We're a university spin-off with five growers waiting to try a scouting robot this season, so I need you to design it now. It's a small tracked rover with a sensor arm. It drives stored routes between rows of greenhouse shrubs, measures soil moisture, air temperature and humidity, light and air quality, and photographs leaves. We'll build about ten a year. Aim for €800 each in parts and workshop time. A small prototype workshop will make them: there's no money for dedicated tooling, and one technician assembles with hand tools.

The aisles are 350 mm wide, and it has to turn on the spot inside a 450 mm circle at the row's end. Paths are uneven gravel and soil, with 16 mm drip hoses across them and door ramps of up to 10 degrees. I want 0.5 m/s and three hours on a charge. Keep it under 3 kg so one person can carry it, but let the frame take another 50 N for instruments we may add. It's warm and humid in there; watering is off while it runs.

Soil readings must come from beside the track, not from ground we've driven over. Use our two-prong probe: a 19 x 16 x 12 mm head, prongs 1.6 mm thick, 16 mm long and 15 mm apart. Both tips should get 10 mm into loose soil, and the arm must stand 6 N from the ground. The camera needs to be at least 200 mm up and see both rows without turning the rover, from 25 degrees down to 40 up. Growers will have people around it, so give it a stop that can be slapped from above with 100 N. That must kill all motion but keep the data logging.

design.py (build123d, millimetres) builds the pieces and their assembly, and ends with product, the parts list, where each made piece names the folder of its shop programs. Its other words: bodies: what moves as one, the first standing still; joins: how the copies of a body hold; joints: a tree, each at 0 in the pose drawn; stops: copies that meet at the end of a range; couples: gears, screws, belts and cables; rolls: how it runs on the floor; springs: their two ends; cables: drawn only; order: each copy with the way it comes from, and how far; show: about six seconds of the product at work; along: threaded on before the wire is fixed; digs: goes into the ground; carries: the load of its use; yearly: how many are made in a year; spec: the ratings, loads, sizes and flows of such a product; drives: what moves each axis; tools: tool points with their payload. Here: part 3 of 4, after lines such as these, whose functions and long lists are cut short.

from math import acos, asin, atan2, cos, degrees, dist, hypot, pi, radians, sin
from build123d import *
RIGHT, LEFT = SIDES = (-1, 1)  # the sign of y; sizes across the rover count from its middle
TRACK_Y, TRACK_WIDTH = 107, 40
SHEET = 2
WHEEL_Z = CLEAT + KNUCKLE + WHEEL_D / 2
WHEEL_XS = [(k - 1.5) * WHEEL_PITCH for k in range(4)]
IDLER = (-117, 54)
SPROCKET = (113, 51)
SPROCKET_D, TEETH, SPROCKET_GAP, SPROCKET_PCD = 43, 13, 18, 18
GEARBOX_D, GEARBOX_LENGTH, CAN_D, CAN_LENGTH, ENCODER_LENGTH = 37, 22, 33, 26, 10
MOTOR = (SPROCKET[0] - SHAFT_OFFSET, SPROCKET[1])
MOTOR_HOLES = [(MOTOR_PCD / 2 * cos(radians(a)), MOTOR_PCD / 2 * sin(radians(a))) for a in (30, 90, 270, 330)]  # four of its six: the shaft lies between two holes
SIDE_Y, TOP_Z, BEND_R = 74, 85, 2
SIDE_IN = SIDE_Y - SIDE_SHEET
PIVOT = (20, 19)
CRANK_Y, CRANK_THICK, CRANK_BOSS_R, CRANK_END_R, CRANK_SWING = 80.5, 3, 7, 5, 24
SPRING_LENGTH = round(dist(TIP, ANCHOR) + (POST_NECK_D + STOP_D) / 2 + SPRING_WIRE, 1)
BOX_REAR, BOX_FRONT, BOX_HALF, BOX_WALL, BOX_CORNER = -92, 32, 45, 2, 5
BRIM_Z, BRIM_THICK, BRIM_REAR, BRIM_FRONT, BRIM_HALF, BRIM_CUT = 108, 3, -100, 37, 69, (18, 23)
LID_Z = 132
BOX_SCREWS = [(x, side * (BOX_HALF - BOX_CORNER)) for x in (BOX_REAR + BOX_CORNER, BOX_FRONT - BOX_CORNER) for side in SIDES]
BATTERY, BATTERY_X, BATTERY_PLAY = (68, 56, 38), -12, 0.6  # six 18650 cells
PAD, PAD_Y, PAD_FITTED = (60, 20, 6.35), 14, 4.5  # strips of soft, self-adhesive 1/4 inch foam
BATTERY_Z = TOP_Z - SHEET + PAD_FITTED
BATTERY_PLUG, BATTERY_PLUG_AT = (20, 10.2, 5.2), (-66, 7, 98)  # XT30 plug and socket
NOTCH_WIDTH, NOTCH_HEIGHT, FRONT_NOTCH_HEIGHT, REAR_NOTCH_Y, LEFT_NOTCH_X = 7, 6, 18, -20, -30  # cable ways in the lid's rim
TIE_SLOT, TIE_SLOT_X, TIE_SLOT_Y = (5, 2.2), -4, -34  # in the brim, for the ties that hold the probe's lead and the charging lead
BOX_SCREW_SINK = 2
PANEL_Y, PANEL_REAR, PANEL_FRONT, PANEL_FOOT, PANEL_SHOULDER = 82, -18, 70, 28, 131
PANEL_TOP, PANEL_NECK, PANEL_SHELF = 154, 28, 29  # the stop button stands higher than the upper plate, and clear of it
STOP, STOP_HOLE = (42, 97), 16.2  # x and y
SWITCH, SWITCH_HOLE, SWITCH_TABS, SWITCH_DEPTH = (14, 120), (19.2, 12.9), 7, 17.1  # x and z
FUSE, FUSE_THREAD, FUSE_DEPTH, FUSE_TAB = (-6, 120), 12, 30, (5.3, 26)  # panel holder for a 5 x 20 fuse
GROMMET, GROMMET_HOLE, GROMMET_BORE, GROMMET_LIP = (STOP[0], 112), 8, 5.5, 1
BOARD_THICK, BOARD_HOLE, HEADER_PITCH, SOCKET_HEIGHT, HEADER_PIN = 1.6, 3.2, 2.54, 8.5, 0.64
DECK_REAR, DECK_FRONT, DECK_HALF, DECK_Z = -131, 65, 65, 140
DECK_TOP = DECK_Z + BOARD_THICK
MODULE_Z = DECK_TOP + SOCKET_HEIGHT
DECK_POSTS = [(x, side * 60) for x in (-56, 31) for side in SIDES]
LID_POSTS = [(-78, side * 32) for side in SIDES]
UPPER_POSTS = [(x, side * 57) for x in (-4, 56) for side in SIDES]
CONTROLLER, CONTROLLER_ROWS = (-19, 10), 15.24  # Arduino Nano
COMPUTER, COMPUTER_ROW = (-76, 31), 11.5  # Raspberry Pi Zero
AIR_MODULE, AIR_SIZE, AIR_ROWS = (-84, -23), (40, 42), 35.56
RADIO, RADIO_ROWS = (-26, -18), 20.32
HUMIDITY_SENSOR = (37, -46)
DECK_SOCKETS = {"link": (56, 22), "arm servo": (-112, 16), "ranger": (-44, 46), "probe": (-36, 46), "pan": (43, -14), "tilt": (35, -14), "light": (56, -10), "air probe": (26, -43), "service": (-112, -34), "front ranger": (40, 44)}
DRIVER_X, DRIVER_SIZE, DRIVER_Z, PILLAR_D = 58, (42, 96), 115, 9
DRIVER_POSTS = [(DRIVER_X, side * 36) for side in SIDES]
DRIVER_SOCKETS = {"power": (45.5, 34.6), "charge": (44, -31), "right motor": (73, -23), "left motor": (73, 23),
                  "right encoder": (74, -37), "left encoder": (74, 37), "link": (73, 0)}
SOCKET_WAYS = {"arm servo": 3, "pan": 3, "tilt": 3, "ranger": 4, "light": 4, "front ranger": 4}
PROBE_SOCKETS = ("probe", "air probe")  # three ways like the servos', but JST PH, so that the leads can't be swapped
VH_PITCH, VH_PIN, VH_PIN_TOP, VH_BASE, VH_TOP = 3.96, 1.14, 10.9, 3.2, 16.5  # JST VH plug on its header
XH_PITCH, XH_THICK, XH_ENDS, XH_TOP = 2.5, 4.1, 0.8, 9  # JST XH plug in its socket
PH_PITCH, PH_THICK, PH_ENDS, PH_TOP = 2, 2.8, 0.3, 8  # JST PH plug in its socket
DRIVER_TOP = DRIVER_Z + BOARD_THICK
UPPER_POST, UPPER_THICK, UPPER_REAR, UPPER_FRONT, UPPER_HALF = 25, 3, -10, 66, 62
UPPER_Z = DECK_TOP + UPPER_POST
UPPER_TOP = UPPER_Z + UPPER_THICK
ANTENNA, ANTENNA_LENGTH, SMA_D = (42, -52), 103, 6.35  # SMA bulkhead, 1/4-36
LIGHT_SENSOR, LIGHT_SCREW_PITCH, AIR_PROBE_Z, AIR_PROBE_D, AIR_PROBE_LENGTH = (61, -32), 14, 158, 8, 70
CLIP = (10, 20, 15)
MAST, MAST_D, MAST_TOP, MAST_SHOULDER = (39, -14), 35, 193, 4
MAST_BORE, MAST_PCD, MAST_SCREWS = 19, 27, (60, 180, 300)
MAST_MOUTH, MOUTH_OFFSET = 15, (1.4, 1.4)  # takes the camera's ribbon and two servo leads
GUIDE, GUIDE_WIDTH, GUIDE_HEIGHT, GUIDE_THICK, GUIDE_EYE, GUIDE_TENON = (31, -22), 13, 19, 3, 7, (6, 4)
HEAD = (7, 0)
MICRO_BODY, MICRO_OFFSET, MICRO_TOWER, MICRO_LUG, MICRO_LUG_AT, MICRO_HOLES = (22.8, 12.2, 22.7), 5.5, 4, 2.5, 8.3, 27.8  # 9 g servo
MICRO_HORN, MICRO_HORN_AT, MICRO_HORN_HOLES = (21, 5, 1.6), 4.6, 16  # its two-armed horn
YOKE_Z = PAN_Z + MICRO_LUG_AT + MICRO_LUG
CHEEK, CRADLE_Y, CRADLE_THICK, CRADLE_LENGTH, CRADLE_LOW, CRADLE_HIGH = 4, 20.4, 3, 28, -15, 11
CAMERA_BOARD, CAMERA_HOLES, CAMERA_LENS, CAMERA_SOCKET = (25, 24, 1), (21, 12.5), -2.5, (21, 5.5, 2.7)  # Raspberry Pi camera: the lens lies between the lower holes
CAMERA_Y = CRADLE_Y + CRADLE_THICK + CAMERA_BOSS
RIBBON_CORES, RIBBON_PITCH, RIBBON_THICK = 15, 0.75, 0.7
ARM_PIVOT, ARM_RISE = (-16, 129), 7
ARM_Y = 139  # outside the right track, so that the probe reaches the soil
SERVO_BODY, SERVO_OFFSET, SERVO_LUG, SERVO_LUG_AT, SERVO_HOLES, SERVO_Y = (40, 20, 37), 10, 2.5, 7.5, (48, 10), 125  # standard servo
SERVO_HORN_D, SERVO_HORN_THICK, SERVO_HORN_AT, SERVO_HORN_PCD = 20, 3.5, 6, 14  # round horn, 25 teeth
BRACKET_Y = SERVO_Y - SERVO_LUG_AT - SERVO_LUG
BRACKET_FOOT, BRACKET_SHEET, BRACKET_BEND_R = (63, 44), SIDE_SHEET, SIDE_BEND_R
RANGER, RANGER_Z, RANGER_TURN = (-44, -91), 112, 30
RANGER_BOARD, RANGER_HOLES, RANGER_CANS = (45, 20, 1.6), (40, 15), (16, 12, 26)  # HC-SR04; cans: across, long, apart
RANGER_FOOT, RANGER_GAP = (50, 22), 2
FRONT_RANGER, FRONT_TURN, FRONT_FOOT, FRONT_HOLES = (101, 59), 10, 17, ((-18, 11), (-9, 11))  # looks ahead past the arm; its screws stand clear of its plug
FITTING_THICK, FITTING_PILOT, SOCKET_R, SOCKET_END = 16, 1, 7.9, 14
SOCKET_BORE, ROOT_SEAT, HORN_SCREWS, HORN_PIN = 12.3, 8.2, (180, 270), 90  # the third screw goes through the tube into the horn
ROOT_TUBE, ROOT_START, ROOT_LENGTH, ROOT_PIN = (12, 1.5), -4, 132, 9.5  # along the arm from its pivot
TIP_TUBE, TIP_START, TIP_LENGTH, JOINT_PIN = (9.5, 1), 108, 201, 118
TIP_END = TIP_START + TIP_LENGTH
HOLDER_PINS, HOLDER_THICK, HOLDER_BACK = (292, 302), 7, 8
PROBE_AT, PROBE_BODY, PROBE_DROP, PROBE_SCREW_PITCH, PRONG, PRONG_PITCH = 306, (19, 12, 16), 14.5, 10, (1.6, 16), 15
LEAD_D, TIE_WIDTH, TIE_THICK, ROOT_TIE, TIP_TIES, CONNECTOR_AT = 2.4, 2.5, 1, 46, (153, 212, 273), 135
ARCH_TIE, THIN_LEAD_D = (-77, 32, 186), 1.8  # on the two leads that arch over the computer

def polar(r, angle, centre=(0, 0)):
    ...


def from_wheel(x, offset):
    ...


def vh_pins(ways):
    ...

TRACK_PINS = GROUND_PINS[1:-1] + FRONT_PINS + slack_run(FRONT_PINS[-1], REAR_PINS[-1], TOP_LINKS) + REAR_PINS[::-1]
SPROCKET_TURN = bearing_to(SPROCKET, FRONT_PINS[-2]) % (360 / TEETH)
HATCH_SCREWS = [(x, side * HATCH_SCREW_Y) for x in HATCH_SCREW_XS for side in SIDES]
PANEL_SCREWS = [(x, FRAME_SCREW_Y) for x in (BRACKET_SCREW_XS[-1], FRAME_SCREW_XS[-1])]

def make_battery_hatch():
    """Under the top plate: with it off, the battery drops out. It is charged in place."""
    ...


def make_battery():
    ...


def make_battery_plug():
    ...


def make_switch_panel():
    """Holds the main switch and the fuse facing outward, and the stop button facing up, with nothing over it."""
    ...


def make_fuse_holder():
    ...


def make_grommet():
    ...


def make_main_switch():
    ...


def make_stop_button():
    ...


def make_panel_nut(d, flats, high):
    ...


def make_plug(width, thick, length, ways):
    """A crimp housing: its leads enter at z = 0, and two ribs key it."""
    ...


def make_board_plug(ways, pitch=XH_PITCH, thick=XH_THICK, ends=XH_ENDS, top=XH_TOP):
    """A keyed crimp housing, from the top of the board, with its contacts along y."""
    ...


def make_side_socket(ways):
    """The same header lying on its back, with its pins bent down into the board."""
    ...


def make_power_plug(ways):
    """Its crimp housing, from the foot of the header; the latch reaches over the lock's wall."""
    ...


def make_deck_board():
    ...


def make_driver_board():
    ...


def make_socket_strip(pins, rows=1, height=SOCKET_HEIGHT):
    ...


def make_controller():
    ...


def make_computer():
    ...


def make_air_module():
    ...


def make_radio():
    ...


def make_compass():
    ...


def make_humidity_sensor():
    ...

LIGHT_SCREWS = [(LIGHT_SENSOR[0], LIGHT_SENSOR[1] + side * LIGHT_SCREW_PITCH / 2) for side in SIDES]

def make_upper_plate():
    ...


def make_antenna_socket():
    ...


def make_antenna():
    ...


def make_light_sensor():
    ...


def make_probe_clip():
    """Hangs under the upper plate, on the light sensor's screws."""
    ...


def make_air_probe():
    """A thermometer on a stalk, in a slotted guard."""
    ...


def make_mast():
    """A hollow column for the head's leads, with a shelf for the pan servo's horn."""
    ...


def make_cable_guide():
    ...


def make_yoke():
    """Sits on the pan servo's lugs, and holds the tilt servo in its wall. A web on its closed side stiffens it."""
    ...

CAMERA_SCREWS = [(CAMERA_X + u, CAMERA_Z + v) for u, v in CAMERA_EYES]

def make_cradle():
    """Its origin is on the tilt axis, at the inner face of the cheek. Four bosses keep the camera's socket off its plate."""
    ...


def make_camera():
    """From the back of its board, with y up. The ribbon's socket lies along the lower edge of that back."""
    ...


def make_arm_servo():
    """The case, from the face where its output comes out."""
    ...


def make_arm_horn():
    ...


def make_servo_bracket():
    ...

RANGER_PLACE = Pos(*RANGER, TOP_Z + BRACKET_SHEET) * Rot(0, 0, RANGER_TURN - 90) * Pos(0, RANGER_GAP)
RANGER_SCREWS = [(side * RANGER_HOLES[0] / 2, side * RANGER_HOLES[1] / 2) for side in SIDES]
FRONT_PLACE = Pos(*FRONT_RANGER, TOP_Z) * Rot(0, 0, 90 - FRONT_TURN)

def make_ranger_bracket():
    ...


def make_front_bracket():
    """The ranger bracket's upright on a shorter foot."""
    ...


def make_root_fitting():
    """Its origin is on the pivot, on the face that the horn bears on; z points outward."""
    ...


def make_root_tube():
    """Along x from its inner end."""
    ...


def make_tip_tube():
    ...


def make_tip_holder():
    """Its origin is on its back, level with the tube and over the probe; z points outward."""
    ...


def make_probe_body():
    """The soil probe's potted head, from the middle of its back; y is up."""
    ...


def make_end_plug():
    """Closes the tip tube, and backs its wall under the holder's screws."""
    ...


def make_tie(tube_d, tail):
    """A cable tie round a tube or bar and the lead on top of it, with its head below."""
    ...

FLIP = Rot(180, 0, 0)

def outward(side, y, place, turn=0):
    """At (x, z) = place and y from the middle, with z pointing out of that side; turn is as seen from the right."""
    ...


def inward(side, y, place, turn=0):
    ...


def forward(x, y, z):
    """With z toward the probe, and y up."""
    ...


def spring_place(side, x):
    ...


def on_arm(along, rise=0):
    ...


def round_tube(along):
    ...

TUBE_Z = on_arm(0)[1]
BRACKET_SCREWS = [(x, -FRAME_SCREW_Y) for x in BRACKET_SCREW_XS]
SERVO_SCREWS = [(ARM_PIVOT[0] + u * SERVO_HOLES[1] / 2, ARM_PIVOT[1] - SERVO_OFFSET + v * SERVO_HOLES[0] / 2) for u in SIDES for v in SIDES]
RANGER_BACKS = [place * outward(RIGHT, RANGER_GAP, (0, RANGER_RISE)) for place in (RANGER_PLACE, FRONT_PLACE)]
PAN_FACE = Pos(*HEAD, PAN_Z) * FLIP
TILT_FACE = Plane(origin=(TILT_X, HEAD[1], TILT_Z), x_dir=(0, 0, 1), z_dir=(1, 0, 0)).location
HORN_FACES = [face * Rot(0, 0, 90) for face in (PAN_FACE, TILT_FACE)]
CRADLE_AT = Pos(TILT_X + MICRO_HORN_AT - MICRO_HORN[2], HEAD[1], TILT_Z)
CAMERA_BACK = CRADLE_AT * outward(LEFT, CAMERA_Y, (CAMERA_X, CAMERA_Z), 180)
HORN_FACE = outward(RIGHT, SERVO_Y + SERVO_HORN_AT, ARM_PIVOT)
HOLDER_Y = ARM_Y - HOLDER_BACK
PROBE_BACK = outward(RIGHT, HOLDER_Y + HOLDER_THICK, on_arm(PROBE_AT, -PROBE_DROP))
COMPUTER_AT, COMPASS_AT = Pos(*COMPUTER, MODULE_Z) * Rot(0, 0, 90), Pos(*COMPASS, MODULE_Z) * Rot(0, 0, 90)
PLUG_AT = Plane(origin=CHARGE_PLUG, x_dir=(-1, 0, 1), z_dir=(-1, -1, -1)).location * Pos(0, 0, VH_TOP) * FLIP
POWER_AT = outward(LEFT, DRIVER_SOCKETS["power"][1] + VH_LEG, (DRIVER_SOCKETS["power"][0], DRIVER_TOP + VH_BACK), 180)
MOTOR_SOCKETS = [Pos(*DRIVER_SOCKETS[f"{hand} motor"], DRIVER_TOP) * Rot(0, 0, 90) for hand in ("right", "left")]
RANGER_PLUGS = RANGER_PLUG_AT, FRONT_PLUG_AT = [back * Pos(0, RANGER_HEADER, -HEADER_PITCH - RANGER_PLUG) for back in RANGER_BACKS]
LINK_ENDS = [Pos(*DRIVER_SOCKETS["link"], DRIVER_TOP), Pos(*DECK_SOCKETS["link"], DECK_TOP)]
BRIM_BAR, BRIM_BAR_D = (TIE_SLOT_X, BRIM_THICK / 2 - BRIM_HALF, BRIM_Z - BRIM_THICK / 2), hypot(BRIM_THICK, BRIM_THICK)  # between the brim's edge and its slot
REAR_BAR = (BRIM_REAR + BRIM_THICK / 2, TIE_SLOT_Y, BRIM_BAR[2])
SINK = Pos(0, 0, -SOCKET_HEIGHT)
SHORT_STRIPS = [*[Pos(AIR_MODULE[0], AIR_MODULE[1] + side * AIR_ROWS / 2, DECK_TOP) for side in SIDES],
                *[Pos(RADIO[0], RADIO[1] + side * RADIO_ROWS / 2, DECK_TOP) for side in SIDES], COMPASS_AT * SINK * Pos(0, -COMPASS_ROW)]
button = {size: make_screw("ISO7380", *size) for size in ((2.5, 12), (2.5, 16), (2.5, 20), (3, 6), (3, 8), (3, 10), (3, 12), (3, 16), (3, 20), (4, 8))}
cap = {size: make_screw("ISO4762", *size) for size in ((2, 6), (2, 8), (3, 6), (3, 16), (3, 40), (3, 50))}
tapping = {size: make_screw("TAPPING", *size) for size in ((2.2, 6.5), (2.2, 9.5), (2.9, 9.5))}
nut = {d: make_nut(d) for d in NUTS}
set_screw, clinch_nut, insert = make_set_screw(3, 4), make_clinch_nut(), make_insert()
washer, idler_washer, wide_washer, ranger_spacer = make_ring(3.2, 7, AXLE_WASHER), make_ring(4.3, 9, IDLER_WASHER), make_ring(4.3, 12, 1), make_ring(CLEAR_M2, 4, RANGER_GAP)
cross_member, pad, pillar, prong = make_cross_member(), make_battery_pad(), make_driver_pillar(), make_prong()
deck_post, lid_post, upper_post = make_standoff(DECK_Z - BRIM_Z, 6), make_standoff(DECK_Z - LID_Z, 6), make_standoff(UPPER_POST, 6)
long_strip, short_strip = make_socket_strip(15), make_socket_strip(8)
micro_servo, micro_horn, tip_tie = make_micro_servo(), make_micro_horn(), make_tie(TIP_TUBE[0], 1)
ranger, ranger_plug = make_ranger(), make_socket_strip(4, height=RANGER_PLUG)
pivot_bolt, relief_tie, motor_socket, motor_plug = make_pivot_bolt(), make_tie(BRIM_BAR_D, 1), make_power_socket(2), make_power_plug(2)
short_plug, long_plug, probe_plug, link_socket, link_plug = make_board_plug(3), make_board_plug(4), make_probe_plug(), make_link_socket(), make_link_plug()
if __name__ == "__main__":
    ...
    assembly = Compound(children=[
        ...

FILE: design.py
        *[Pos(*place, LID_Z - BOX_SCREW_SINK) * cap[3, 50] for place in BOX_SCREWS],  # Box screw
        *[Pos(*place, z) * insert for places, z in ((DECK_POSTS, BRIM_Z), (LID_POSTS, LID_Z)) for place in places],  # Insert
        Pos(BATTERY_X, 0, BATTERY_Z) * make_battery(),  # Battery-1
        Pos(*BATTERY_PLUG_AT) * make_battery_plug(),  # Battery plug-1
        *[Pos(BATTERY_X, side * PAD_Y, z) * pad for z in (TOP_Z - SHEET, LID_Z - BOX_WALL - PAD[2]) for side in SIDES],  # Battery pad
        Pos(0, 0, TOP_Z - 2 * SHEET) * make_battery_hatch(),  # Battery hatch-1
        *[Pos(*place, TOP_Z - 2 * SHEET) * FLIP * button[3, 6] for place in HATCH_SCREWS],  # Hatch screw
        *[place * relief_tie for place in (forward(*BRIM_BAR), outward(RIGHT, -REAR_BAR[1], REAR_BAR[::2]))],  # Relief tie
        PLUG_AT * motor_plug,  # Charge plug-1
        Pos(0, PANEL_Y, TOP_Z) * make_switch_panel(),  # Switch panel-1
        *[Pos(*place, TOP_Z + SHEET) * button[3, 12] for place in PANEL_SCREWS],  # Panel screw
        outward(LEFT, PANEL_Y, SWITCH) * make_main_switch(),  # Main switch-1
        outward(LEFT, PANEL_Y, FUSE) * make_fuse_holder(),  # Fuse holder-1
        inward(LEFT, PANEL_Y - SHEET, FUSE) * make_panel_nut(FUSE_THREAD, 15, 3),  # Holder nut-1
        outward(LEFT, PANEL_Y, GROMMET) * make_grommet(),  # Grommet-1
        Pos(*STOP, PANEL_TOP) * make_stop_button(),  # Stop button-1
        Pos(*STOP, PANEL_TOP - SHEET) * FLIP * make_panel_nut(16, 19, 3),  # Stop button nut-1
        *[Pos(*place, TOP_Z) * pillar for place in DRIVER_POSTS],  # Driver pillar
        Pos(0, 0, DRIVER_Z) * make_driver_board(),  # Driver board-1
        *[Pos(*place, TOP_Z - SHEET) * FLIP * cap[3, 40] for place in DRIVER_POSTS],  # Driver screw
        *[Pos(*place, DRIVER_TOP) * nut[3] for place in DRIVER_POSTS],  # Driver nut
        POWER_AT * make_side_socket(4),  # Power socket-1
        POWER_AT * make_power_plug(4),  # Power plug-1
        *[place * motor_socket for place in MOTOR_SOCKETS],  # Motor socket
        *[place * motor_plug for place in MOTOR_SOCKETS],  # Motor plug
        Pos(*DRIVER_SOCKETS["charge"], DRIVER_TOP) * make_board_plug(2),  # Two-way plug-1

        *[Pos(*place, BRIM_Z) * deck_post for place in DECK_POSTS],  # Deck standoff
        *[Pos(*place, LID_Z) * lid_post for place in LID_POSTS],  # Lid standoff
        Pos(0, 0, DECK_Z) * make_deck_board(),  # Deck board-1
        *[Pos(*place, DECK_TOP) * button[3, 6] for place in DECK_POSTS + LID_POSTS],  # Deck screw
        *[Pos(CONTROLLER[0], CONTROLLER[1] + side * CONTROLLER_ROWS / 2, DECK_TOP) * long_strip for side in SIDES],  # Long socket strip
        *[place * short_strip for place in SHORT_STRIPS],  # Short socket strip
        COMPUTER_AT * SINK * Pos(0, COMPUTER_ROW) * make_socket_strip(20, 2),  # Double socket strip-1
        Pos(*CONTROLLER, MODULE_Z) * make_controller(),  # Controller-1
        COMPUTER_AT * make_computer(),  # Computer-1
        Pos(*AIR_MODULE, MODULE_Z) * make_air_module(),  # Air quality module-1
        Pos(*RADIO, MODULE_Z) * make_radio(),  # Radio-1
        COMPASS_AT * make_compass(),  # Compass-1
        Pos(*HUMIDITY_SENSOR, DECK_TOP) * make_humidity_sensor(),  # Humidity sensor-1
        *[Pos(*DECK_SOCKETS[name], DECK_TOP) * short_plug for name, ways in SOCKET_WAYS.items() if ways == 3],  # Three-way plug
        *[Pos(*DECK_SOCKETS[name], DECK_TOP) * long_plug for name, ways in SOCKET_WAYS.items() if ways == 4],  # Four-way plug
        *[Pos(*DECK_SOCKETS[name], DECK_TOP) * probe_plug for name in PROBE_SOCKETS],  # Probe plug
        *[Pos(*DRIVER_SOCKETS[f"{hand} encoder"], DRIVER_TOP) * Rot(0, 0, turn) * long_plug for hand, turn in (("right", 180), ("left", 0))],  # Encoder plug
        *[place * link_socket for place in LINK_ENDS],  # Link socket
        *[place * link_plug for place in LINK_ENDS],  # Link plug
        forward(*ARCH_TIE) * FLIP * make_tie(THIN_LEAD_D, 3),  # Lead tie-1

        *[Pos(*place, DECK_TOP) * upper_post for place in UPPER_POSTS],  # Upper standoff
        *[Pos(*place, DECK_Z) * FLIP * nut[3] for place in UPPER_POSTS],  # Upper nut
        Pos(0, 0, UPPER_Z) * make_upper_plate(),  # Upper plate-1
        *[Pos(*place, UPPER_TOP) * button[3, 8] for place in UPPER_POSTS],  # Upper screw
        Pos(*ANTENNA, UPPER_Z) * make_antenna_socket(),  # Antenna socket-1
        Pos(*ANTENNA, UPPER_TOP) * make_panel_nut(SMA_D, 8, 2.4),  # Antenna nut-1
        Pos(*ANTENNA, UPPER_TOP + 2.4) * make_antenna(),  # Antenna-1
        Pos(*LIGHT_SENSOR, UPPER_TOP) * make_light_sensor(),  # Light sensor-1
        Pos(*LIGHT_SENSOR, UPPER_Z) * make_probe_clip(),  # Probe clip-1
        *[Pos(*place, UPPER_TOP + BOARD_THICK) * tapping[2.2, 9.5] for place in LIGHT_SCREWS],  # Light sensor screw
        forward(LIGHT_SENSOR[0] - CLIP[0] / 2 - 2, LIGHT_SENSOR[1], AIR_PROBE_Z) * make_air_probe(),  # Air probe-1

        Pos(*MAST, UPPER_TOP) * make_mast(),  # Mast-1
        *[Pos(*polar(MAST_PCD / 2, a, MAST), UPPER_Z) * FLIP * tapping[2.9, 9.5] for a in MAST_SCREWS],  # Mast screw
        outward(RIGHT, -GUIDE[1] - GUIDE_THICK / 2, (GUIDE[0], MAST_TOP)) * make_cable_guide(),  # Cable guide-1
        *[face * micro_servo for face in (PAN_FACE, TILT_FACE)],  # Micro servo
        *[face * micro_horn for face in HORN_FACES],  # Micro horn
        *[face * Pos(side * MICRO_HORN_HOLES / 2, 0, MICRO_HORN_AT - MICRO_HORN[2] + CHEEK) * cap[2, 6] for face in HORN_FACES for side in SIDES],  # Horn screw
        *[face * Pos(side * MICRO_HORN_HOLES / 2, 0, MICRO_HORN_AT - MICRO_HORN[2]) * FLIP * Rot(0, 0, 30) * nut[2] for face in HORN_FACES for side in SIDES],  # Horn nut
        *[face * Pos(side * MICRO_HOLES / 2 - MICRO_OFFSET, 0, -MICRO_LUG_AT) * tapping[2.2, 9.5] for face in (PAN_FACE, TILT_FACE) for side in SIDES],  # Lug screw
        Pos(*HEAD, YOKE_Z) * make_yoke(),  # Yoke-1
        CRADLE_AT * make_cradle(),  # Cradle-1
        CAMERA_BACK * make_camera(),  # Camera-1
        *[CRADLE_AT * outward(LEFT, CAMERA_Y + CAMERA_BOARD[2], place) * tapping[2.2, 6.5] for place in CAMERA_SCREWS],  # Camera screw

        Pos(ARM_PIVOT[0], -BRACKET_Y, TOP_Z) * make_servo_bracket(),  # Servo bracket-1
        RANGER_PLACE * make_ranger_bracket(),  # Ranger bracket-1
        FRONT_PLACE * make_front_bracket(),  # Front bracket-1
        *[Pos(*place, TOP_Z + BRACKET_SHEET + SHEET) * button[3, 16] for place in BRACKET_SCREWS],  # Bracket screw
        *[back * ranger for back in RANGER_BACKS],  # Ranger
        *[place * ranger_plug for place in RANGER_PLUGS],  # Ranger plug
        *[back * Pos(*place, RANGER_BOARD[2]) * cap[2, 8] for back in RANGER_BACKS for place in RANGER_SCREWS],  # Ranger screw
        *[back * Pos(*place) * FLIP * ranger_spacer for back in RANGER_BACKS for place in RANGER_SCREWS],  # Ranger spacer
        *[back * Pos(*place, -RANGER_GAP - SHEET) * FLIP * nut[2] for back in RANGER_BACKS for place in RANGER_SCREWS],  # Ranger nut
        outward(RIGHT, SERVO_Y, ARM_PIVOT, 90) * make_arm_servo(),  # Arm servo-1
        outward(RIGHT, SERVO_Y, ARM_PIVOT) * make_arm_horn(),  # Arm horn-1
        *[outward(RIGHT, BRACKET_Y + SERVO_LUG, place) * button[3, 12] for place in SERVO_SCREWS],  # Servo screw
        *[inward(RIGHT, BRACKET_Y - BRACKET_SHEET, place) * nut[3] for place in SERVO_SCREWS],  # Servo nut

        HORN_FACE * make_root_fitting(),  # Root fitting-1
        *[HORN_FACE * Pos(*polar(SERVO_HORN_PCD / 2, a), FITTING_THICK - 3) * cap[3, 16] for a in HORN_SCREWS],  # Fitting screw
        HORN_FACE * Pos(*polar(SERVO_HORN_PCD / 2, HORN_PIN), FITTING_THICK) * button[3, 20],  # Pin screw-1
        Pos(on_arm(ROOT_START)[0], -ARM_Y, TUBE_Z) * make_root_tube(),  # Root tube-1
        Pos(on_arm(TIP_START)[0], -ARM_Y, TUBE_Z) * make_tip_tube(),  # Tip tube-1
        Pos(on_arm(ROOT_PIN)[0], -ARM_Y, TUBE_Z + ROOT_SEAT) * button[2.5, 20],  # Root screw-1
        Pos(on_arm(JOINT_PIN)[0], -ARM_Y, TUBE_Z + ROOT_TUBE[0] / 2) * button[2.5, 16],  # Tube screw-1
        *[outward(RIGHT, ARM_Y + TIP_TUBE[0] / 2, on_arm(x)) * button[2.5, 16] for x in HOLDER_PINS],  # Tube screw
        Pos(on_arm(ROOT_PIN)[0], -ARM_Y, TUBE_Z - ROOT_SEAT) * FLIP * nut[2.5],  # Tube nut-1
        Pos(on_arm(JOINT_PIN)[0], -ARM_Y, TUBE_Z - ROOT_TUBE[0] / 2) * FLIP * nut[2.5],  # Tube nut-2
        *[inward(RIGHT, HOLDER_Y, on_arm(x)) * nut[2.5] for x in HOLDER_PINS],  # Tube nut
        outward(RIGHT, HOLDER_Y, on_arm(PROBE_AT)) * make_tip_holder(),  # Tip holder-1
        PROBE_BACK * make_probe_body(),  # Soil probe-1
        *[PROBE_BACK * Pos(side * PRONG_PITCH / 2, -PROBE_BODY[2] / 2, PROBE_BODY[1] / 2) * Rot(90, 0, 0) * prong for side in SIDES],  # Prong
        *[inward(RIGHT, HOLDER_Y, on_arm(PROBE_AT + side * PROBE_SCREW_PITCH / 2, -PROBE_DROP)) * button[2.5, 12] for side in SIDES],  # Probe screw
        round_tube(TIP_END) * make_end_plug(),  # End plug-1
        round_tube(ROOT_TIE) * make_tie(ROOT_TUBE[0], 7),  # White tie-1
        *[round_tube(x) * tip_tie for x in TIP_TIES],  # Black tie
        round_tube(CONNECTOR_AT - 6) * Pos(0, TIP_TUBE[0] / 2 + 2) * make_plug(8, 4, 12, 3),  # Probe connector-1
    ])


# ---------------------------------------------------------------- product

def of(name, k=1, count=1):
    """The names of the k-th set of count copies."""
    return [f"{name}-{i}" for i in range((k - 1) * count + 1, k * count + 1)]


def every(name, count):
    return of(name, 1, count)


def made(name, material, finish, **more):
    return {name: {"folder": name.lower().replace(" ", "_"), "material": material, "finish": finish, **more}}


def thread(d, pitch, start, end, male=False):
    return {"male": male, "d": d, "pitch": pitch, "from": list(start), "to": list(end)}


def standoff_entry(length, stud=0):
    below = thread(3, 0.5, (0, 0, 0), (0, 0, -stud), male=True) if stud else thread(3, 0.5, (0, 0, 0), (0, 0, 7))
    return {"bought": f"hexagon standoff M3 x {length:g}, {'male-female' if stud else 'female'}", "material": "brass C360", "finish": "brass",
            "threads": [thread(3, 0.5, (0, 0, length), (0, 0, length - min(7, length - 1))), below]}


def put(copies, way, travel=30):
    return {"put": [copies] if isinstance(copies, str) else list(copies), "from": [round(v, 6) for v in way], "travel": travel}


def group(name, first, *steps):
    return {"group": name, "steps": [{"put": [first] if isinstance(first, str) else first}, *steps]}


def horn_steps(k, way):
    """The k-th horn's nuts slide in from its ends, and its screws come from that way."""
    along = HORN_FACES[k - 1].x_axis.direction
    return *[put(name, along * side, 10) for name, side in zip(of("Horn nut", k, 2), SIDES)], put(of("Horn screw", k, 2), way)


def at(place):
    return [round(v, 3) for v in place.position]


ABOVE, BELOW, AHEAD, BEHIND, NEAR, FAR = (0, 0, 1), (0, 0, -1), (1, 0, 0), (-1, 0, 0), (0, -1, 0), (0, 1, 0)
SHEET_ALLOY, BAR_ALLOY, STAINLESS = "aluminium 5052-H32", "aluminium 6061-T6", "stainless steel 303"
BLACK, ORANGE, RED = "#17181b anodised", "#f0a01e plastic", "#f04a2e plastic"
GEARMOTOR = "DC gear motor 37 mm 12 V 380 rpm, 30:1, with Hall encoder, 3.8 A at stall"
ARM_SERVO = "standard servo DS3235 5 V 2.8 N m, 1.9 A at stall, steel gears, two ball bearings, with round horn"
MICRO_SERVO = "9 g servo SG90 5 V 0.18 N m, with horn"
SOIL_PROBE = "two-prong soil moisture probe 5 V, potted"

STOP_BUTTON = "latching stop button 16 mm, 1 NC, 24 V 10 A"
SMA_SOCKET = "SMA bulkhead socket with coaxial lead"

pieces = {
    **made("Top plate", SHEET_ALLOY, BLACK), **made("Right side plate", SHEET_ALLOY, BLACK), **made("Left side plate", SHEET_ALLOY, BLACK),
    **made("Battery hatch", SHEET_ALLOY, BLACK), **made("Cross member", SHEET_ALLOY, BLACK),
    **made("Servo bracket", SHEET_ALLOY, BLACK), **made("Ranger bracket", SHEET_ALLOY, "aluminium"), **made("Front bracket", SHEET_ALLOY, "aluminium"), **made("Switch panel", SHEET_ALLOY, BLACK),
    **made("Wheel disc", SHEET_ALLOY, "aluminium"), **made("Sprocket disc", SHEET_ALLOY, "aluminium"), **made("Suspension arm", SHEET_ALLOY, "aluminium"),
    **made("Wheel hub", BAR_ALLOY, "aluminium"), **made("Wheel axle", STAINLESS, "stainless steel"), **made("Idler axle", STAINLESS, "stainless steel"),
    **made("Coupling", STAINLESS, "stainless steel"), **made("Spring post", STAINLESS, "stainless steel"), **made("Stop pin", STAINLESS, "stainless steel"),
    **made("Pivot bush", "brass C360", "brass"), **made("Pivot bolt", STAINLESS, "stainless steel"), **made("Suspension spring", "stainless steel 304", "stainless steel"),
    **made("Box", "PETG", ORANGE), **made("Lid", "PETG", ORANGE), **made("Cable guide", "PETG", ORANGE), **made("Battery pad", "foam", "black foam"),
    **made("Root fitting", "PETG", RED), **made("Tip holder", "PETG", RED), **made("Driver pillar", "PETG", "#4f9a72 plastic"),
    **made("Mast", "PETG", "black plastic"), **made("Yoke", "PETG", "black plastic"), **made("Cradle", "PETG", "black plastic"), **made("Probe clip", "PETG", "black plastic"),
    **made("End plug", "acetal (POM)", "white plastic"),
    **made("Upper plate", "acrylic", "clear"), **made("Root tube", "aluminium 6063-T6", "aluminium"), **made("Tip tube", "aluminium 6063-T6", "aluminium"),
    **made("Deck board", "FR4", "#ddd596 plastic"), **made("Driver board", "FR4", "#a8201c plastic"),
    **{name: {"bought": size, **({"finish": "stainless steel"} if size.startswith("ISO") else {})} for size, names in {
        "ISO7380 M2.5x12": ["Probe screw"], "ISO7380 M2.5x16": ["Tube screw"], "ISO7380 M2.5x20": ["Root screw"],
        "ISO7380 M3x6": ["Motor screw", "Wheel screw", "Sprocket screw", "Deck screw", "Hatch screw"], "ISO7380 M3x8": ["Upper screw"],
        "ISO7380 M3x10": ["Cross screw", "Frame screw"], "ISO7380 M3x12": ["Servo screw", "Panel screw"], "ISO7380 M3x16": ["Bracket screw"], "ISO7380 M3x20": ["Pin screw"],
        "ISO7380 M4x8": ["Sprocket bolt"], "ISO4026 M3x4": ["Set screw"],
        "ISO4762 M2x6": ["Horn screw"], "ISO4762 M2x8": ["Ranger screw"], "ISO4762 M3x6": ["Axle screw"], "ISO4762 M3x16": ["Fitting screw"],
        "ISO4762 M3x40": ["Driver screw"], "ISO4762 M3x50": ["Box screw"],
        "TAPPING 2.2x6.5": ["Camera screw"], "TAPPING 2.2x9.5": ["Lug screw", "Light sensor screw"], "TAPPING 2.9x9.5": ["Mast screw"],
        "ISO4032 M2": ["Ranger nut", "Horn nut"], "ISO10511 M2.5": ["Tube nut"], "ISO10511 M3": ["Cross nut", "Frame nut", "Driver nut", "Upper nut", "Servo nut"],
        "ISO10511 M4": ["Axle nut", "Pivot nut"], "ISO7089 M3": ["Axle washer"], "ISO7089 M4": ["Idler washer"], "CLINCH M3": ["Clinch nut"], "INSERT M3x4": ["Insert"],
        "BEARING 685": ["Bearing inner ring", "Bearing outer ring"], "SWITCH rocker": ["Main switch"]}.items() for name in names},
    "Sprocket washer": {"bought": "wide washer DIN 9021 M4", "material": "stainless steel 304", "finish": "stainless steel"},
    "Ranger spacer": {"bought": "round spacer for M2, 2 long", "material": "PA6", "finish": "white plastic"},
    "Sprocket spacer": standoff_entry(SPROCKET_GAP), "Deck standoff": standoff_entry(DECK_Z - BRIM_Z, 6),
    "Lid standoff": standoff_entry(DECK_Z - LID_Z, 6), "Upper standoff": standoff_entry(UPPER_POST, 6),
    "Track": {"bought": f"track chain of {len(TRACK_PINS)} pinned plastic links, 40 mm wide", "material": "PA6", "finish": "#26282c plastic", "grams": 95},
    "Gearmotor": {"bought": GEARMOTOR, "finish": "zinc steel", "grams": 160, "threads": [thread(3, 0.5, (u, v, 0), (u, v, -4)) for u, v in MOTOR_HOLES]},
    "Motor shaft": {"bought": GEARMOTOR, "finish": "steel", "grams": 6},
    "Arm servo": {"bought": ARM_SERVO, "finish": "black plastic", "grams": 60},
    "Arm horn": {"bought": ARM_SERVO, "material": BAR_ALLOY, "finish": "aluminium", "grams": 5,
                 "threads": [thread(3, 0.5, (*polar(SERVO_HORN_PCD / 2, a), SERVO_HORN_AT), (*polar(SERVO_HORN_PCD / 2, a), SERVO_HORN_AT - SERVO_HORN_THICK)) for a in (*HORN_SCREWS, HORN_PIN)]},
    "Micro servo": {"bought": MICRO_SERVO, "finish": "#2a48b0 plastic", "grams": 9},
    "Micro horn": {"bought": MICRO_SERVO, "material": "PA6", "finish": "white plastic", "grams": 0.5},
    "Battery": {"bought": "lithium-ion battery pack 3S2P 11.1 V 5200 mAh with balancing protection board and thermistor cut-off", "finish": "#2b4fa0 plastic", "grams": 290},
    "Battery plug": {"bought": "XT30 plug and socket, 15 A", "material": "PA6", "finish": "yellow plastic", "grams": 2},
    **{name: {"bought": size, "material": "PA6", "finish": f"{colour} plastic", "grams": grams} for name, size, colour, grams in (
        ("Charge plug", "JST VH charging plug, 2 ways", "white", 1), ("Power plug", "JST VH plug, 4 ways, 10 A", "white", 2), ("Power socket", "JST VH side-entry header, 4 ways, 10 A", "white", 1.5),
        ("Motor plug", "JST VH plug, 2 ways, 10 A", "#2a48b0", 1), ("Motor socket", "JST VH header, 2 ways, 10 A", "#2a48b0", 0.7))},
    **{name: {"bought": size, "material": "PA6", "finish": "black plastic", "grams": grams} for name, size, grams in (
        ("Three-way plug", "JST XH plug, 3 ways", 0.4), ("Four-way plug", "JST XH plug, 4 ways", 0.5), ("Encoder plug", "JST XH plug, 4 ways", 0.5), ("Probe plug", "JST PH plug, 3 ways", 0.2),
        ("Two-way plug", "JST XH plug, 2 ways", 0.3), ("Ranger plug", "crimp plug 1 x 4, 2.54 mm", 0.6), ("Link plug", "IDC plug, 16 ways", 2), ("Link socket", "IDC box header 2 x 8, 2.54 mm", 2))},
    "Stop button": {"bought": STOP_BUTTON, "finish": "red plastic", "grams": 14, "threads": [thread(16, 1, (0, 0, 0), (0, 0, -10), male=True)]},
    "Stop button nut": {"bought": "panel nut M16 x 1", "material": "PA6", "finish": "black plastic", "threads": [thread(16, 1, (0, 0, 0), (0, 0, 3))]},
    "Fuse holder": {"bought": "panel fuse holder with fuse 5 x 20, 10 A", "finish": "black plastic", "grams": 7, "threads": [thread(FUSE_THREAD, 1, (0, 0, 0), (0, 0, -10), male=True)]},
    "Holder nut": {"bought": "panel nut M12 x 1", "material": "PA6", "finish": "black plastic", "threads": [thread(FUSE_THREAD, 1, (0, 0, 0), (0, 0, 3))]},
    "Grommet": {"bought": "rubber grommet for a hole of 8, bore 5.5", "material": "rubber EPDM", "finish": "black rubber"},
    "Long socket strip": {"bought": "socket strip 1 x 15, 2.54 mm", "finish": "black plastic", "grams": 1.2},
    "Short socket strip": {"bought": "socket strip 1 x 8, 2.54 mm", "finish": "black plastic", "grams": 0.7},
    "Double socket strip": {"bought": "socket strip 2 x 20, 2.54 mm", "finish": "black plastic", "grams": 3},
    "Controller": {"bought": "Arduino Nano module 5 V 0.2 W", "finish": "#4a6fb0 plastic", "grams": 7},
    "Computer": {"bought": "Raspberry Pi Zero 2 W module 5 V 2 W", "finish": "#3f8560 plastic", "grams": 13},
    "Air quality module": {"bought": "air quality sensor module MQ-135 5 V 0.8 W", "finish": "#e0604c plastic", "grams": 12},
    "Radio": {"bought": "LoRa radio module 868 MHz 3.3 V 0.4 W", "finish": "#d06a6a plastic", "grams": 5},
    "Compass": {"bought": "compass and gyro module 5 V", "finish": "#3a4ea8 plastic", "grams": 4},
    "Humidity sensor": {"bought": "humidity sensor DHT11 5 V", "finish": "#4aa0d0 plastic", "grams": 1},
    "Light sensor": {"bought": "light sensor module BH1750 5 V, with dome", "finish": "#4a6cc0 plastic", "grams": 3},
    "Air probe": {"bought": "air temperature probe DS18B20 5 V, 8 mm stem", "material": "ABS", "finish": "black plastic", "grams": 7},
    "Camera": {"bought": "camera module 5 MP 3.3 V, 25 x 24", "finish": "#24408f plastic", "grams": 3},
    "Ranger": {"bought": "ultrasonic ranger module HC-SR04 5 V", "finish": "aluminium", "grams": 9},
    "Antenna socket": {"bought": SMA_SOCKET, "material": "brass C360", "finish": "brass", "threads": [thread(SMA_D, 0.706, (0, 0, 0), (0, 0, 10), male=True)]},
    "Antenna nut": {"bought": "SMA panel nut 1/4-36", "material": "brass C360", "finish": "brass", "threads": [thread(SMA_D, 0.706, (0, 0, 0), (0, 0, 2.4))]},
    "Antenna": {"bought": "whip antenna 868 MHz, SMA", "finish": "black plastic", "grams": 9, "threads": [thread(SMA_D, 0.706, (0, 0, 0), (0, 0, 5))]},
    "Soil probe": {"bought": SOIL_PROBE, "material": "ABS", "finish": "#15182a plastic", "grams": 6,
                   "threads": [thread(2.5, 0.45, (side * PROBE_SCREW_PITCH / 2, 0, 0), (side * PROBE_SCREW_PITCH / 2, 0, 6)) for side in SIDES]},
    "Prong": {"bought": SOIL_PROBE, "material": "stainless steel 316", "finish": "stainless steel"},
    "Probe connector": {"bought": "wire-to-wire plug and socket, 3 ways", "material": "PA6", "finish": "black plastic", "grams": 0.6},
    "White tie": {"bought": "cable tie 2.5 mm, natural", "material": "PA6", "finish": "white plastic"},
    **{name: {"bought": "cable tie 2.5 mm, black", "material": "PA6", "finish": "black plastic"} for name in ("Black tie", "Relief tie", "Lead tie")},
}

bodies = {
    "frame": ["Top plate-1"],
    "arm": ["Arm horn-1", "Root fitting-1", "Root tube-1", "Tip tube-1", "Root screw-1", "Pin screw-1", "Tip holder-1", "Soil probe-1", "End plug-1", "White tie-1", "Probe connector-1",
            *every("Fitting screw", 2), *every("Tube screw", 3), *every("Tube nut", 4), *every("Prong", 2), *every("Probe screw", 2), *every("Black tie", 3)],
    "yoke": ["Yoke-1", *every("Micro servo", 2), *every("Lug screw", 4)],
    "cradle": ["Cradle-1", "Micro horn-2", "Camera-1", *of("Horn screw", 2, 2), *of("Horn nut", 2, 2), *every("Camera screw", 4)],
}
# The prongs touch level soil at -19 degrees and are in it at -22; the rest of the arm's range is for lower ground. At mid-travel the camera looks ahead, and at the ends at the left and the right row.
joints = [
    {"name": "arm", "type": "hinge", "on": "frame", "moves": "arm", "at": at(HORN_FACE), "axis": [0, -1, 0], "range": [-36, 144]},
    {"name": "pan", "type": "hinge", "on": "frame", "moves": "yoke", "at": at(PAN_FACE), "axis": [0, 0, 1], "range": [-180, 0]},
    {"name": "tilt", "type": "hinge", "on": "yoke", "moves": "cradle", "at": at(TILT_FACE), "axis": [1, 0, 0], "range": [-30, 45]},
]
drives = [
    {"joint": "arm", "by": ["Arm servo-1", "Arm horn-1"], "rated": 1.4, "peak": 2.8, "speed": 300},
    {"joint": "pan", "by": ["Micro servo-1", "Micro horn-1"], "rated": 0.06, "peak": 0.18, "speed": 500},
    {"joint": "tilt", "by": ["Micro servo-2", "Micro horn-2"], "rated": 0.06, "peak": 0.18, "speed": 500},
]
STRIPS = {"Controller-1": every("Long socket strip", 2), "Computer-1": ["Double socket strip-1"], "Air quality module-1": of("Short socket strip", 1, 2),
          "Radio-1": of("Short socket strip", 2, 2), "Compass-1": ["Short socket strip-5"]}
# Frame, pivots, axles and arm tubes have locknuts. Screws in tapped metal (but for the hatch's), set screws and M2 nuts are locked with medium threadlocker. The pivots are greased.
joins = [
    *[[name, "Top plate-1", "press"] for name in every("Clinch nut", 8)],
    *[[name, "Box-1" if k < 4 else "Lid-1", "press"] for k, name in enumerate(every("Insert", 6))],  # knurled, and melted in with a hot iron
    # modules and plugs are pushed in by hand and held by sprung contacts
    *[join for name, strips in STRIPS.items() for strip in strips for join in ([strip, "Deck board-1", "solder"], [name, strip, "press"])],
    *[join for k, board in ((1, "Driver board-1"), (2, "Deck board-1")) for join in ([f"Link socket-{k}", board, "solder"], [f"Link plug-{k}", f"Link socket-{k}", "press"])],
    ["Humidity sensor-1", "Deck board-1", "solder"], ["Main switch-1", "Switch panel-1", "snap"], *[[f"Ranger plug-{k}", f"Ranger-{k}", "press"] for k in (1, 2)],
    *[join for kind, k in (("Power", 1), ("Motor", 1), ("Motor", 2)) for join in ([f"{kind} socket-{k}", "Driver board-1", "solder"], [f"{kind} plug-{k}", f"{kind} socket-{k}", "press"])],
    ["Root tube-1", "Root fitting-1", "glue"], ["Tip tube-1", "Root tube-1", "glue"],  # epoxy fills the play of both sockets, and the cross screws carry the pull
    *[[name, seat, "glue"] for k, seat in ((1, "Battery hatch-1"), (2, "Lid-1")) for name in of("Battery pad", k, 2)],
    ["Air probe-1", "Probe clip-1", "glue"], ["Cable guide-1", "Mast-1", "glue"],
    *[[name, "Box-1", "tie"] for name in every("Relief tie", 2)], ["White tie-1", "Root tube-1", "tie"], *[[name, "Tip tube-1", "tie"] for name in every("Black tie", 3)],
]
couples, springs, stops, side_steps, gear_steps = [], [], [], [], []

for i, (side, hand) in enumerate(zip(SIDES, ("right", "left")), 1):
    out, inside, plate, drive = (0, side, 0), (0, -side, 0), f"{hand.title()} side plate-1", f"{hand} sprocket"
    bodies[drive] = [name for piece, count in (("Motor shaft", 1), ("Coupling", 1), ("Set screw", 2), ("Sprocket disc", 2), ("Sprocket spacer", 3),
                                               ("Sprocket screw", 6), ("Sprocket washer", 1), ("Sprocket bolt", 1)) for name in of(piece, i, count)]
    joints.append({"name": drive, "type": "hinge", "on": "frame", "moves": drive, "at": at(outward(side, TRACK_Y, SPROCKET)), "axis": [0, 1, 0]})
    joins.append([f"Sprocket bolt-{i}", f"Coupling-{i}", "glue"])  # threadlocker: it turns both ways, and the D spigot carries the torque
    drives.append({"joint": drive, "by": [f"Gearmotor-{i}", f"Motor shaft-{i}"], "rated": 0.3, "peak": 0.65, "speed": 2110})  # at the battery's 11.1 V
    for n, place in enumerate([(x, WHEEL_Z) for x in WHEEL_XS] + [IDLER]):
        k, j = 5 * i - 4 + n, 4 * i - 3 + n
        wheel, carrier = (f"{hand} idler", "frame") if place == IDLER else (f"{hand} wheel {n + 1}", f"{hand} suspension {n + 1}")
        axle_name = f"Idler axle-{i}" if place == IDLER else f"Wheel axle-{j}"
        inner, outer = of("Bearing inner ring", k, 2), of("Bearing outer ring", k, 2)
        if place != IDLER:
            bodies[carrier] = [f"Suspension arm-{j}", f"Pivot bush-{j}", f"Stop pin-{j}", axle_name, f"Axle nut-{k}", f"Axle washer-{k}", f"Axle screw-{k}", *inner]
            joints.append({"name": carrier, "type": "hinge", "on": "frame", "moves": carrier, "at": at(outward(side, CRANK_Y, from_wheel(place[0], PIVOT))), "axis": [0, 1, 0], "range": [0, CRANK_SWING]})
            joins += [[f"Pivot bush-{j}", f"Suspension arm-{j}", "press"], [f"Stop pin-{j}", f"Suspension arm-{j}", "press"], [f"Spring post-{j}", plate, "press"]]
            stops += [{"joint": carrier, "at": angle, "between": [f"Stop pin-{j}", plate]} for angle in (0, CRANK_SWING)]
            hook = spring_place(side, place[0])
            springs.append({"copy": f"Suspension spring-{j}", "from": ["frame", at(hook)], "to": [carrier, at(hook * Pos(0, 0, SPRING_LENGTH))]})
            side_steps.append(group(carrier, f"Suspension arm-{j}", put(f"Pivot bush-{j}", inside), put(f"Stop pin-{j}", out), put(axle_name, out), put(f"Axle nut-{k}", inside)))
        bodies[wheel] = [f"Wheel hub-{k}", *of("Wheel disc", k, 2), *of("Wheel screw", k, 6), *outer]
        joints.append({"name": wheel, "type": "hinge", "on": carrier, "moves": wheel, "at": at(outward(side, TRACK_Y, place)), "axis": [0, 1, 0]})
        joins += [[ring, f"Wheel hub-{k}", "press"] for ring in outer]  # a light fit: the hub's shoulders, the axle's step and its washer locate them
        couples += [{"follows": wheel, "drive": drive, "between": list(pair), "belt": f"Track-{i}"} for pair in zip(of("Wheel disc", k, 2), of("Sprocket disc", i, 2))]  # the track lies on both discs
        gear_steps += [group(wheel, f"Wheel hub-{k}", put([inner[0], outer[0]], inside), put([inner[1], outer[1]], out), put(f"Wheel disc-{2 * k - 1}", inside),
                             put(of("Wheel screw", 2 * k - 1, 3), inside), put(f"Wheel disc-{2 * k}", out), put(of("Wheel screw", 2 * k, 3), out)), put(f"@{wheel}", out, 40)]
    side_steps += [
        group(f"{hand} side", plate, put(of("Spring post", i, 4), out), put([f"Gearmotor-{i}", f"Motor shaft-{i}"], inside), put(of("Motor screw", i, 4), out),
              put(f"Idler axle-{i}", out), put(f"Idler washer-{i}", inside), put(f"Axle nut-{5 * i}", inside),
              put(of("Suspension spring", i, 4), out),  # one eye slips over the post's head; the stop pin goes through the other as the crank goes on
              *[put(f"@{hand} suspension {n}", out) for n in (1, 2, 3, 4)], put(of("Pivot bolt", i, 4), out), put(of("Pivot nut", i, 4), inside)),
        put(f"@{hand} side", BELOW)]
    gear_steps += [
        put(of("Axle washer", i, 5), out), put(of("Axle screw", i, 5), out),
        put(f"Coupling-{i}", out), put(of("Set screw", i, 2), (cos(radians(SPROCKET_TURN)), 0, sin(radians(SPROCKET_TURN)))),
        group(drive, f"Sprocket disc-{2 * i - 1}", put(of("Sprocket spacer", i, 3), out), put(of("Sprocket screw", 2 * i - 1, 3), inside),
              put(f"Sprocket disc-{2 * i}", out), put(of("Sprocket screw", 2 * i, 3), out)),
        put(f"@{drive}", out), put(f"Sprocket washer-{i}", out), put(f"Sprocket bolt-{i}", out), {"put": [f"Track-{i}"], "in_place": "wound"}]

RANGER_WAY = (-cos(radians(RANGER_TURN)), -sin(radians(RANGER_TURN)), 0)
FRONT_WAY = (cos(radians(FRONT_TURN)), -sin(radians(FRONT_TURN)), 0)
order = [
    {"put": ["Top plate-1"]}, put(of("Clinch nut", 1, 4), BELOW), put(of("Clinch nut", 2, 4), ABOVE), *side_steps,
    put(every("Frame screw", 4), ABOVE), put("Switch panel-1", ABOVE), put(every("Panel screw", 2), ABOVE), put(every("Frame nut", 6), BELOW, 8),
    put(every("Cross member", 2), BELOW), put(of("Cross screw", 1, 4), NEAR), put(of("Cross screw", 2, 4), FAR), put(of("Cross nut", 1, 4), FAR), put(of("Cross nut", 2, 4), NEAR),
    *gear_steps,
    group("servo bracket", "Servo bracket-1", put(["Arm servo-1", "Arm horn-1"], NEAR, 40), put(every("Servo screw", 4), NEAR), put(every("Servo nut", 4), FAR, 8)),
    put("@servo bracket", ABOVE),
    group("ranger", "Ranger bracket-1", put(every("Ranger spacer", 2), RANGER_WAY), put("Ranger-1", RANGER_WAY), put(every("Ranger screw", 2), RANGER_WAY),
          put(every("Ranger nut", 2), [-v for v in RANGER_WAY], 8), put("Ranger plug-1", [-v for v in RANGER_WAY])),
    {"put": ["@ranger"], "path": [[0, 0, 1], [-40, 0, 0], [0, 0, 60]]}, put(every("Bracket screw", 2), ABOVE), put(of("Frame nut", 4, 2), BELOW, 8),
    group("front ranger", "Front bracket-1", put(of("Ranger spacer", 2, 2), FRONT_WAY), put("Ranger-2", FRONT_WAY), put(of("Ranger screw", 2, 2), FRONT_WAY),
          put(of("Ranger nut", 2, 2), [-v for v in FRONT_WAY], 8), put("Ranger plug-2", [-v for v in FRONT_WAY])),
    put("@front ranger", ABOVE), put(of("Frame screw", 3, 2), ABOVE), put(of("Frame nut", 5, 2), BELOW, 8),
    put(every("Driver pillar", 2), ABOVE), group("driver", "Driver board-1", put(["Link socket-1", "Power socket-1", *every("Motor socket", 2)], ABOVE)), put("@driver", ABOVE),
    put(every("Driver screw", 2), BELOW, 45), put(every("Driver nut", 2), ABOVE, 12),
    put([*every("Encoder plug", 2), *every("Motor plug", 2), "Two-way plug-1", "Link plug-1"], ABOVE), put("Power plug-1", FAR, 12),
    group("box", "Box-1", put(every("Insert", 4), ABOVE)), put("@box", ABOVE, 70),
    put(["Main switch-1", "Fuse holder-1", "Grommet-1"], FAR, 35), put("Holder nut-1", NEAR), put("Stop button-1", ABOVE), put("Stop button nut-1", BELOW),
    group("lid", "Lid-1", put(of("Insert", 3, 2), ABOVE), put(of("Battery pad", 2, 2), BELOW)),
    put("@lid", ABOVE), put(every("Box screw", 4), ABOVE, 60), put(every("Deck standoff", 4), ABOVE), put(every("Lid standoff", 2), ABOVE),
    group("deck", "Deck board-1", put([strip for strips in STRIPS.values() for strip in strips], ABOVE), put(["Humidity sensor-1", "Link socket-2"], ABOVE),
          put(every("Upper standoff", 4), ABOVE), put(every("Upper nut", 4), BELOW)),
    put("@deck", ABOVE), put(every("Deck screw", 6), ABOVE), put(STRIPS, ABOVE), put([*every("Three-way plug", 3), *every("Four-way plug", 3), *every("Probe plug", 2), "Link plug-2"], ABOVE),
    group("cradle", "Cradle-1", put("Camera-1", FAR), put(every("Camera screw", 4), FAR)),
    group("head", "Yoke-1", put(["Micro servo-1", "Micro horn-1"], NEAR), put(of("Lug screw", 1, 2), BELOW),
          put(["Micro servo-2", "Micro horn-2"], NEAR), put(of("Lug screw", 2, 2), AHEAD), put("@cradle", AHEAD, 40), *horn_steps(2, AHEAD)),
    group("mast", "Mast-1", put("Cable guide-1", ABOVE), put("@head", ABOVE), *horn_steps(1, BELOW)),
    group("upper plate", "Upper plate-1", put("Probe clip-1", BELOW), put("Light sensor-1", ABOVE), put(every("Light sensor screw", 2), ABOVE), put("Air probe-1", AHEAD),
          put("Antenna socket-1", BELOW), put("Antenna nut-1", ABOVE), put("@mast", ABOVE), put(every("Mast screw", 3), BELOW)),
    put("@upper plate", ABOVE), put(every("Upper screw", 4), ABOVE), put("Antenna-1", ABOVE),
    group("soil probe", "Tip holder-1", put(["Soil probe-1", *every("Prong", 2)], NEAR), put(every("Probe screw", 2), FAR)),
    group("arm", "Root fitting-1", put("Root tube-1", AHEAD), put("Root screw-1", ABOVE), put("Tube nut-1", BELOW), put("Tip tube-1", AHEAD), put("Tube screw-1", ABOVE),
          put("Tube nut-2", BELOW), put("End plug-1", AHEAD), put("@soil probe", FAR), put(["Tube screw-2", "Tube screw-3"], NEAR), put(of("Tube nut", 2, 2), FAR),
          put("Probe connector-1", ABOVE), {"put": ["White tie-1", *every("Black tie", 3)], "in_place": "tied"}),
    put("@arm", NEAR), put([*every("Fitting screw", 2), "Pin screw-1"], NEAR), {"put": [*every("Relief tie", 2), "Lead tie-1"], "in_place": "tied"},
    {"put": ["Battery-1"], "path": [[0, 0, -46], [-160, 0, 0]]}, put("Battery plug-1", BELOW), put("Charge plug-1", BEHIND),  # its lead is laid in the lid's notches before the lid goes on
    group("hatch", "Battery hatch-1", put(of("Battery pad", 1, 2), ABOVE)), {"put": ["@hatch"], "path": [[0, 0, -20], [-160, 0, 0]]}, put(every("Hatch screw", 4), BELOW, 10),
]


def lead(d, colour, start, *points, end):
    """start and end: the ways in which it leaves its first point and enters its last. A point is on the frame, or begins with its body."""
    through = [[p[0], list(p[1:])] if isinstance(p[0], str) else ["frame", list(p)] for p in points]
    through[0].append(list(start))
    through[-1].append(list(end))
    return {"d": d, "finish": f"{colour} plastic", "through": through}


def deck_plug(name):
    return *DECK_SOCKETS[name], DECK_TOP + (PH_TOP if name in PROBE_SOCKETS else XH_TOP)


def ribbon(colour, start, *points, end):
    """The cores of a flat cable, side by side. Each point comes with the direction of the cable's width there."""
    shifted = lambda p, across, k: (*p[:-3], *[round(u + k * RIBBON_PITCH * v / hypot(*across), 2) for u, v in zip(p[-3:], across)])
    return [lead(RIBBON_THICK, colour, start, *[shifted(*point, k - RIBBON_CORES // 2) for point in points], end=end) for k in range(RIBBON_CORES)]


def switch_tab(end, edge):
    return SWITCH[0] + end * SWITCH_TABS / 2, PANEL_Y - SWITCH_DEPTH + 1, SWITCH[1] + edge * 2.4


def power_plug(pin):
    """Its pins, from 1: switched, drives, ground, fused."""
    return at(POWER_AT * Pos(vh_pins(4)[pin - 1], 0, VH_TOP))


def charge_plug(pole):
    x, y = DRIVER_SOCKETS["charge"]
    return x, y + pole * XH_PITCH / 2, DRIVER_TOP + XH_TOP


def battery_plug(end, pole):
    x, y, z = BATTERY_PLUG_AT
    return x + end * BATTERY_PLUG[0] / 2, y + pole * 2.5, z


def in_loom(dx, dy):
    return [(x + dx, y + dy, z) for x, y, z in LOOM]


def over_tube(along, tube):
    return "arm", on_arm(along)[0], -ARM_Y, TUBE_Z + (tube[0] + LEAD_D) / 2


def in_arch(drop):
    x, y, z = ARCH_TIE
    return [(x + dx, y, z - drop) for dx in (4, -4)]


LOOM = [(-76, -46, 169), (-54, -61, 161), (-40, -73, 146), (-36, -75, 129)]
POLES = ((-1, "red"), (1, "black"))
BATTERY_REAR, NOTCH_Z = BATTERY_X - BATTERY[0] / 2, BRIM_Z + NOTCH_HEIGHT / 2
MOTOR_TAIL = SIDE_IN - GEARBOX_LENGTH - CAN_LENGTH - ENCODER_LENGTH - 4
AT_BRIM = BRIM_BAR[2] + (BRIM_BAR_D + LEAD_D) / 2
EYE_Z = MAST_TOP + GUIDE_HEIGHT - GUIDE_EYE / 2 - 2
MOUTH = (MAST[0] + MOUTH_OFFSET[0], MAST[1] + MOUTH_OFFSET[1])
CHARGE_Y = DRIVER_SOCKETS["charge"][1]

# Rails
#   11.1 V, 10 A: battery with its protection board, XT30 plug, and the panel's fuse and main switch; it feeds the deck's logic converter through a 1.5 A fuse and one core of the link cable.
#   11.1 V drives, 9.5 A: from the first rail through the stop button to both bridges (four 12 A MOSFETs each, for a stall of 4 A on a full pack), and through a 2 A fuse and two cores of the link cable (0.8 A each) to the servos' converter.
#   5 V servos, 3 A: converter on the deck, with 2.5 mm of copper to the arm's socket (1.9 A at stall) and 1.5 mm to those of pan and tilt (0.55 A each).
#   5 V logic, 2 A: converter on the deck, for computer, controller, sensors and encoders.
#   3.3 V, 0.8 A: regulator on the deck, for the radio. The camera takes its own from the computer.
#   Charging, 12.6 V, 2 A: white plug, 3 A fuse and blocking diode on the driver board, then the panel's fuse and the battery's protection board. The plug is dead without a charger.
# Loads and inputs
#   Track motors: one bridge each, red and black wire. Encoders: grey cables to the driver board, then the link cable to the controller.
#   Arm servo, ranger and soil probe: controller pins, three leads in the black loom. Front ranger: controller pins, own lead. Pan and tilt servos: controller pins, leads through the mast.
#   Camera: computer, grey ribbon through the mast, with a hanging loop for pan and tilt. Antenna: radio, coaxial lead. Light sensor and air probe: controller, own leads.
#   Stop button: between the main switch and the power plug; the controller reads the rail behind it. There are no brakes and no fans.
cables = [
    *[lead(1.8, colour, BEHIND, (BATTERY_REAR, *battery_plug(1, pole)[1:]), battery_plug(1, pole), end=BEHIND) for pole, colour in POLES],
    lead(1.8, "red", BEHIND, battery_plug(-1, -1), (-85, 7, 105), (-78, 22, 117), (-56, 35, 116), (-38, 37, 112), (LEFT_NOTCH_X - 1.2, BOX_HALF - 1, NOTCH_Z), (-25, 51, 114), (-16, 52, 119),
         (FUSE[0], PANEL_Y - FUSE_DEPTH + 1, FUSE[1]), end=AHEAD),
    lead(1.8, "black", BEHIND, battery_plug(-1, 1), (-83, 12, 104), (-76, 22, 114), (-56, 33, 114), (-36, 35, 111), (LEFT_NOTCH_X + 1.2, BOX_HALF - 1, NOTCH_Z), (-21, 51, 110), (10, 55, 110), (29, 67, 114),
         (41, 66, 119), power_plug(3), end=NEAR),
    lead(1.8, "red", NEAR, (FUSE[0] + FUSE_TAB[0], PANEL_Y - FUSE_TAB[1], FUSE[1]), (5, 50, SWITCH[1]), (switch_tab(-1, 0)[0], 56, SWITCH[1]), switch_tab(-1, 0), end=FAR),
    lead(1.8, "red", ABOVE, switch_tab(-1, 1), (17, 67, 132), (31, 70, 132), (39, 66, 125), power_plug(4), end=NEAR),
    lead(1.8, "red", ABOVE, switch_tab(1, 1), (23, 68, 129), (37, 75, 129), (49, 70, 124), power_plug(1), end=NEAR),
    lead(1.8, "yellow", BELOW, switch_tab(1, -1), (23, 67, 111), (34, 70, 110), (GROMMET[0] - 1.2, PANEL_Y - 4, GROMMET[1]), (GROMMET[0] - 1.2, PANEL_Y + 3, GROMMET[1]), (40, 94, 116),
         (STOP[0] - 3, STOP[1], PANEL_TOP - 28), end=ABOVE),
    lead(1.8, "yellow", BELOW, (STOP[0] + 3, STOP[1], PANEL_TOP - 28), (44, 94, 116), (GROMMET[0] + 1.2, PANEL_Y + 3, GROMMET[1]), (GROMMET[0] + 1.2, PANEL_Y - 4, GROMMET[1]), (47, 66, 119),
         power_plug(2), end=NEAR),
    *[lead(1.2, colour, ABOVE, charge_plug(pole), (39, CHARGE_Y + pole, 131), (34, CHARGE_Y + pole, 126), (27, CHARGE_Y + pole, 121), (10, pole - 34, 120), (-48, pole - 34, 118), (-78, REAR_NOTCH_Y + pole - 2, 113),
           (BOX_REAR + 1, REAR_NOTCH_Y + pole, NOTCH_Z), (REAR_BAR[0] - pole * 0.6, TIE_SLOT_Y + 6, AT_BRIM), (REAR_BAR[0] - pole * 0.6, TIE_SLOT_Y - 2, AT_BRIM), (-105 - pole, -44, 111 + pole),
           at(PLUG_AT * Pos(pole * VH_PITCH / 2, 0, VH_TOP)), end=(-1, -1, -1)) for pole, colour in POLES],
    *[lead(1.8, colour, (0, -side, 0), (MOTOR[0] - 9, side * MOTOR_TAIL, MOTOR[1] - 3.5 + pole * 1.3), (105, side * 3, 41 + pole), (126, side * 5, 37 + pole), (139 - pole, side * 11, 58),
           (123 - pole, side * 15, 85 - pole), (100, side * 20 + pole, 116), (88, side * 23 + pole, 139), (79, side * 23 + pole * 2, 143), at(socket * Pos(pole * VH_PITCH / 2, 0, VH_TOP)), end=BELOW)
      for side, socket in zip(SIDES, MOTOR_SOCKETS) for pole, colour in POLES],
    *[lead(2.2, "dark grey", (0, -side, 0), (MOTOR[0] - 9, side * MOTOR_TAIL, MOTOR[1] + 4), (101, side * 3, 63), (103, side * 9, 86), (98, side * 30, 116), (84, side * 37, 137),
           (*DRIVER_SOCKETS[f"{hand} encoder"], DRIVER_TOP + XH_TOP), end=BELOW) for side, hand in zip(SIDES, ("right", "left"))],
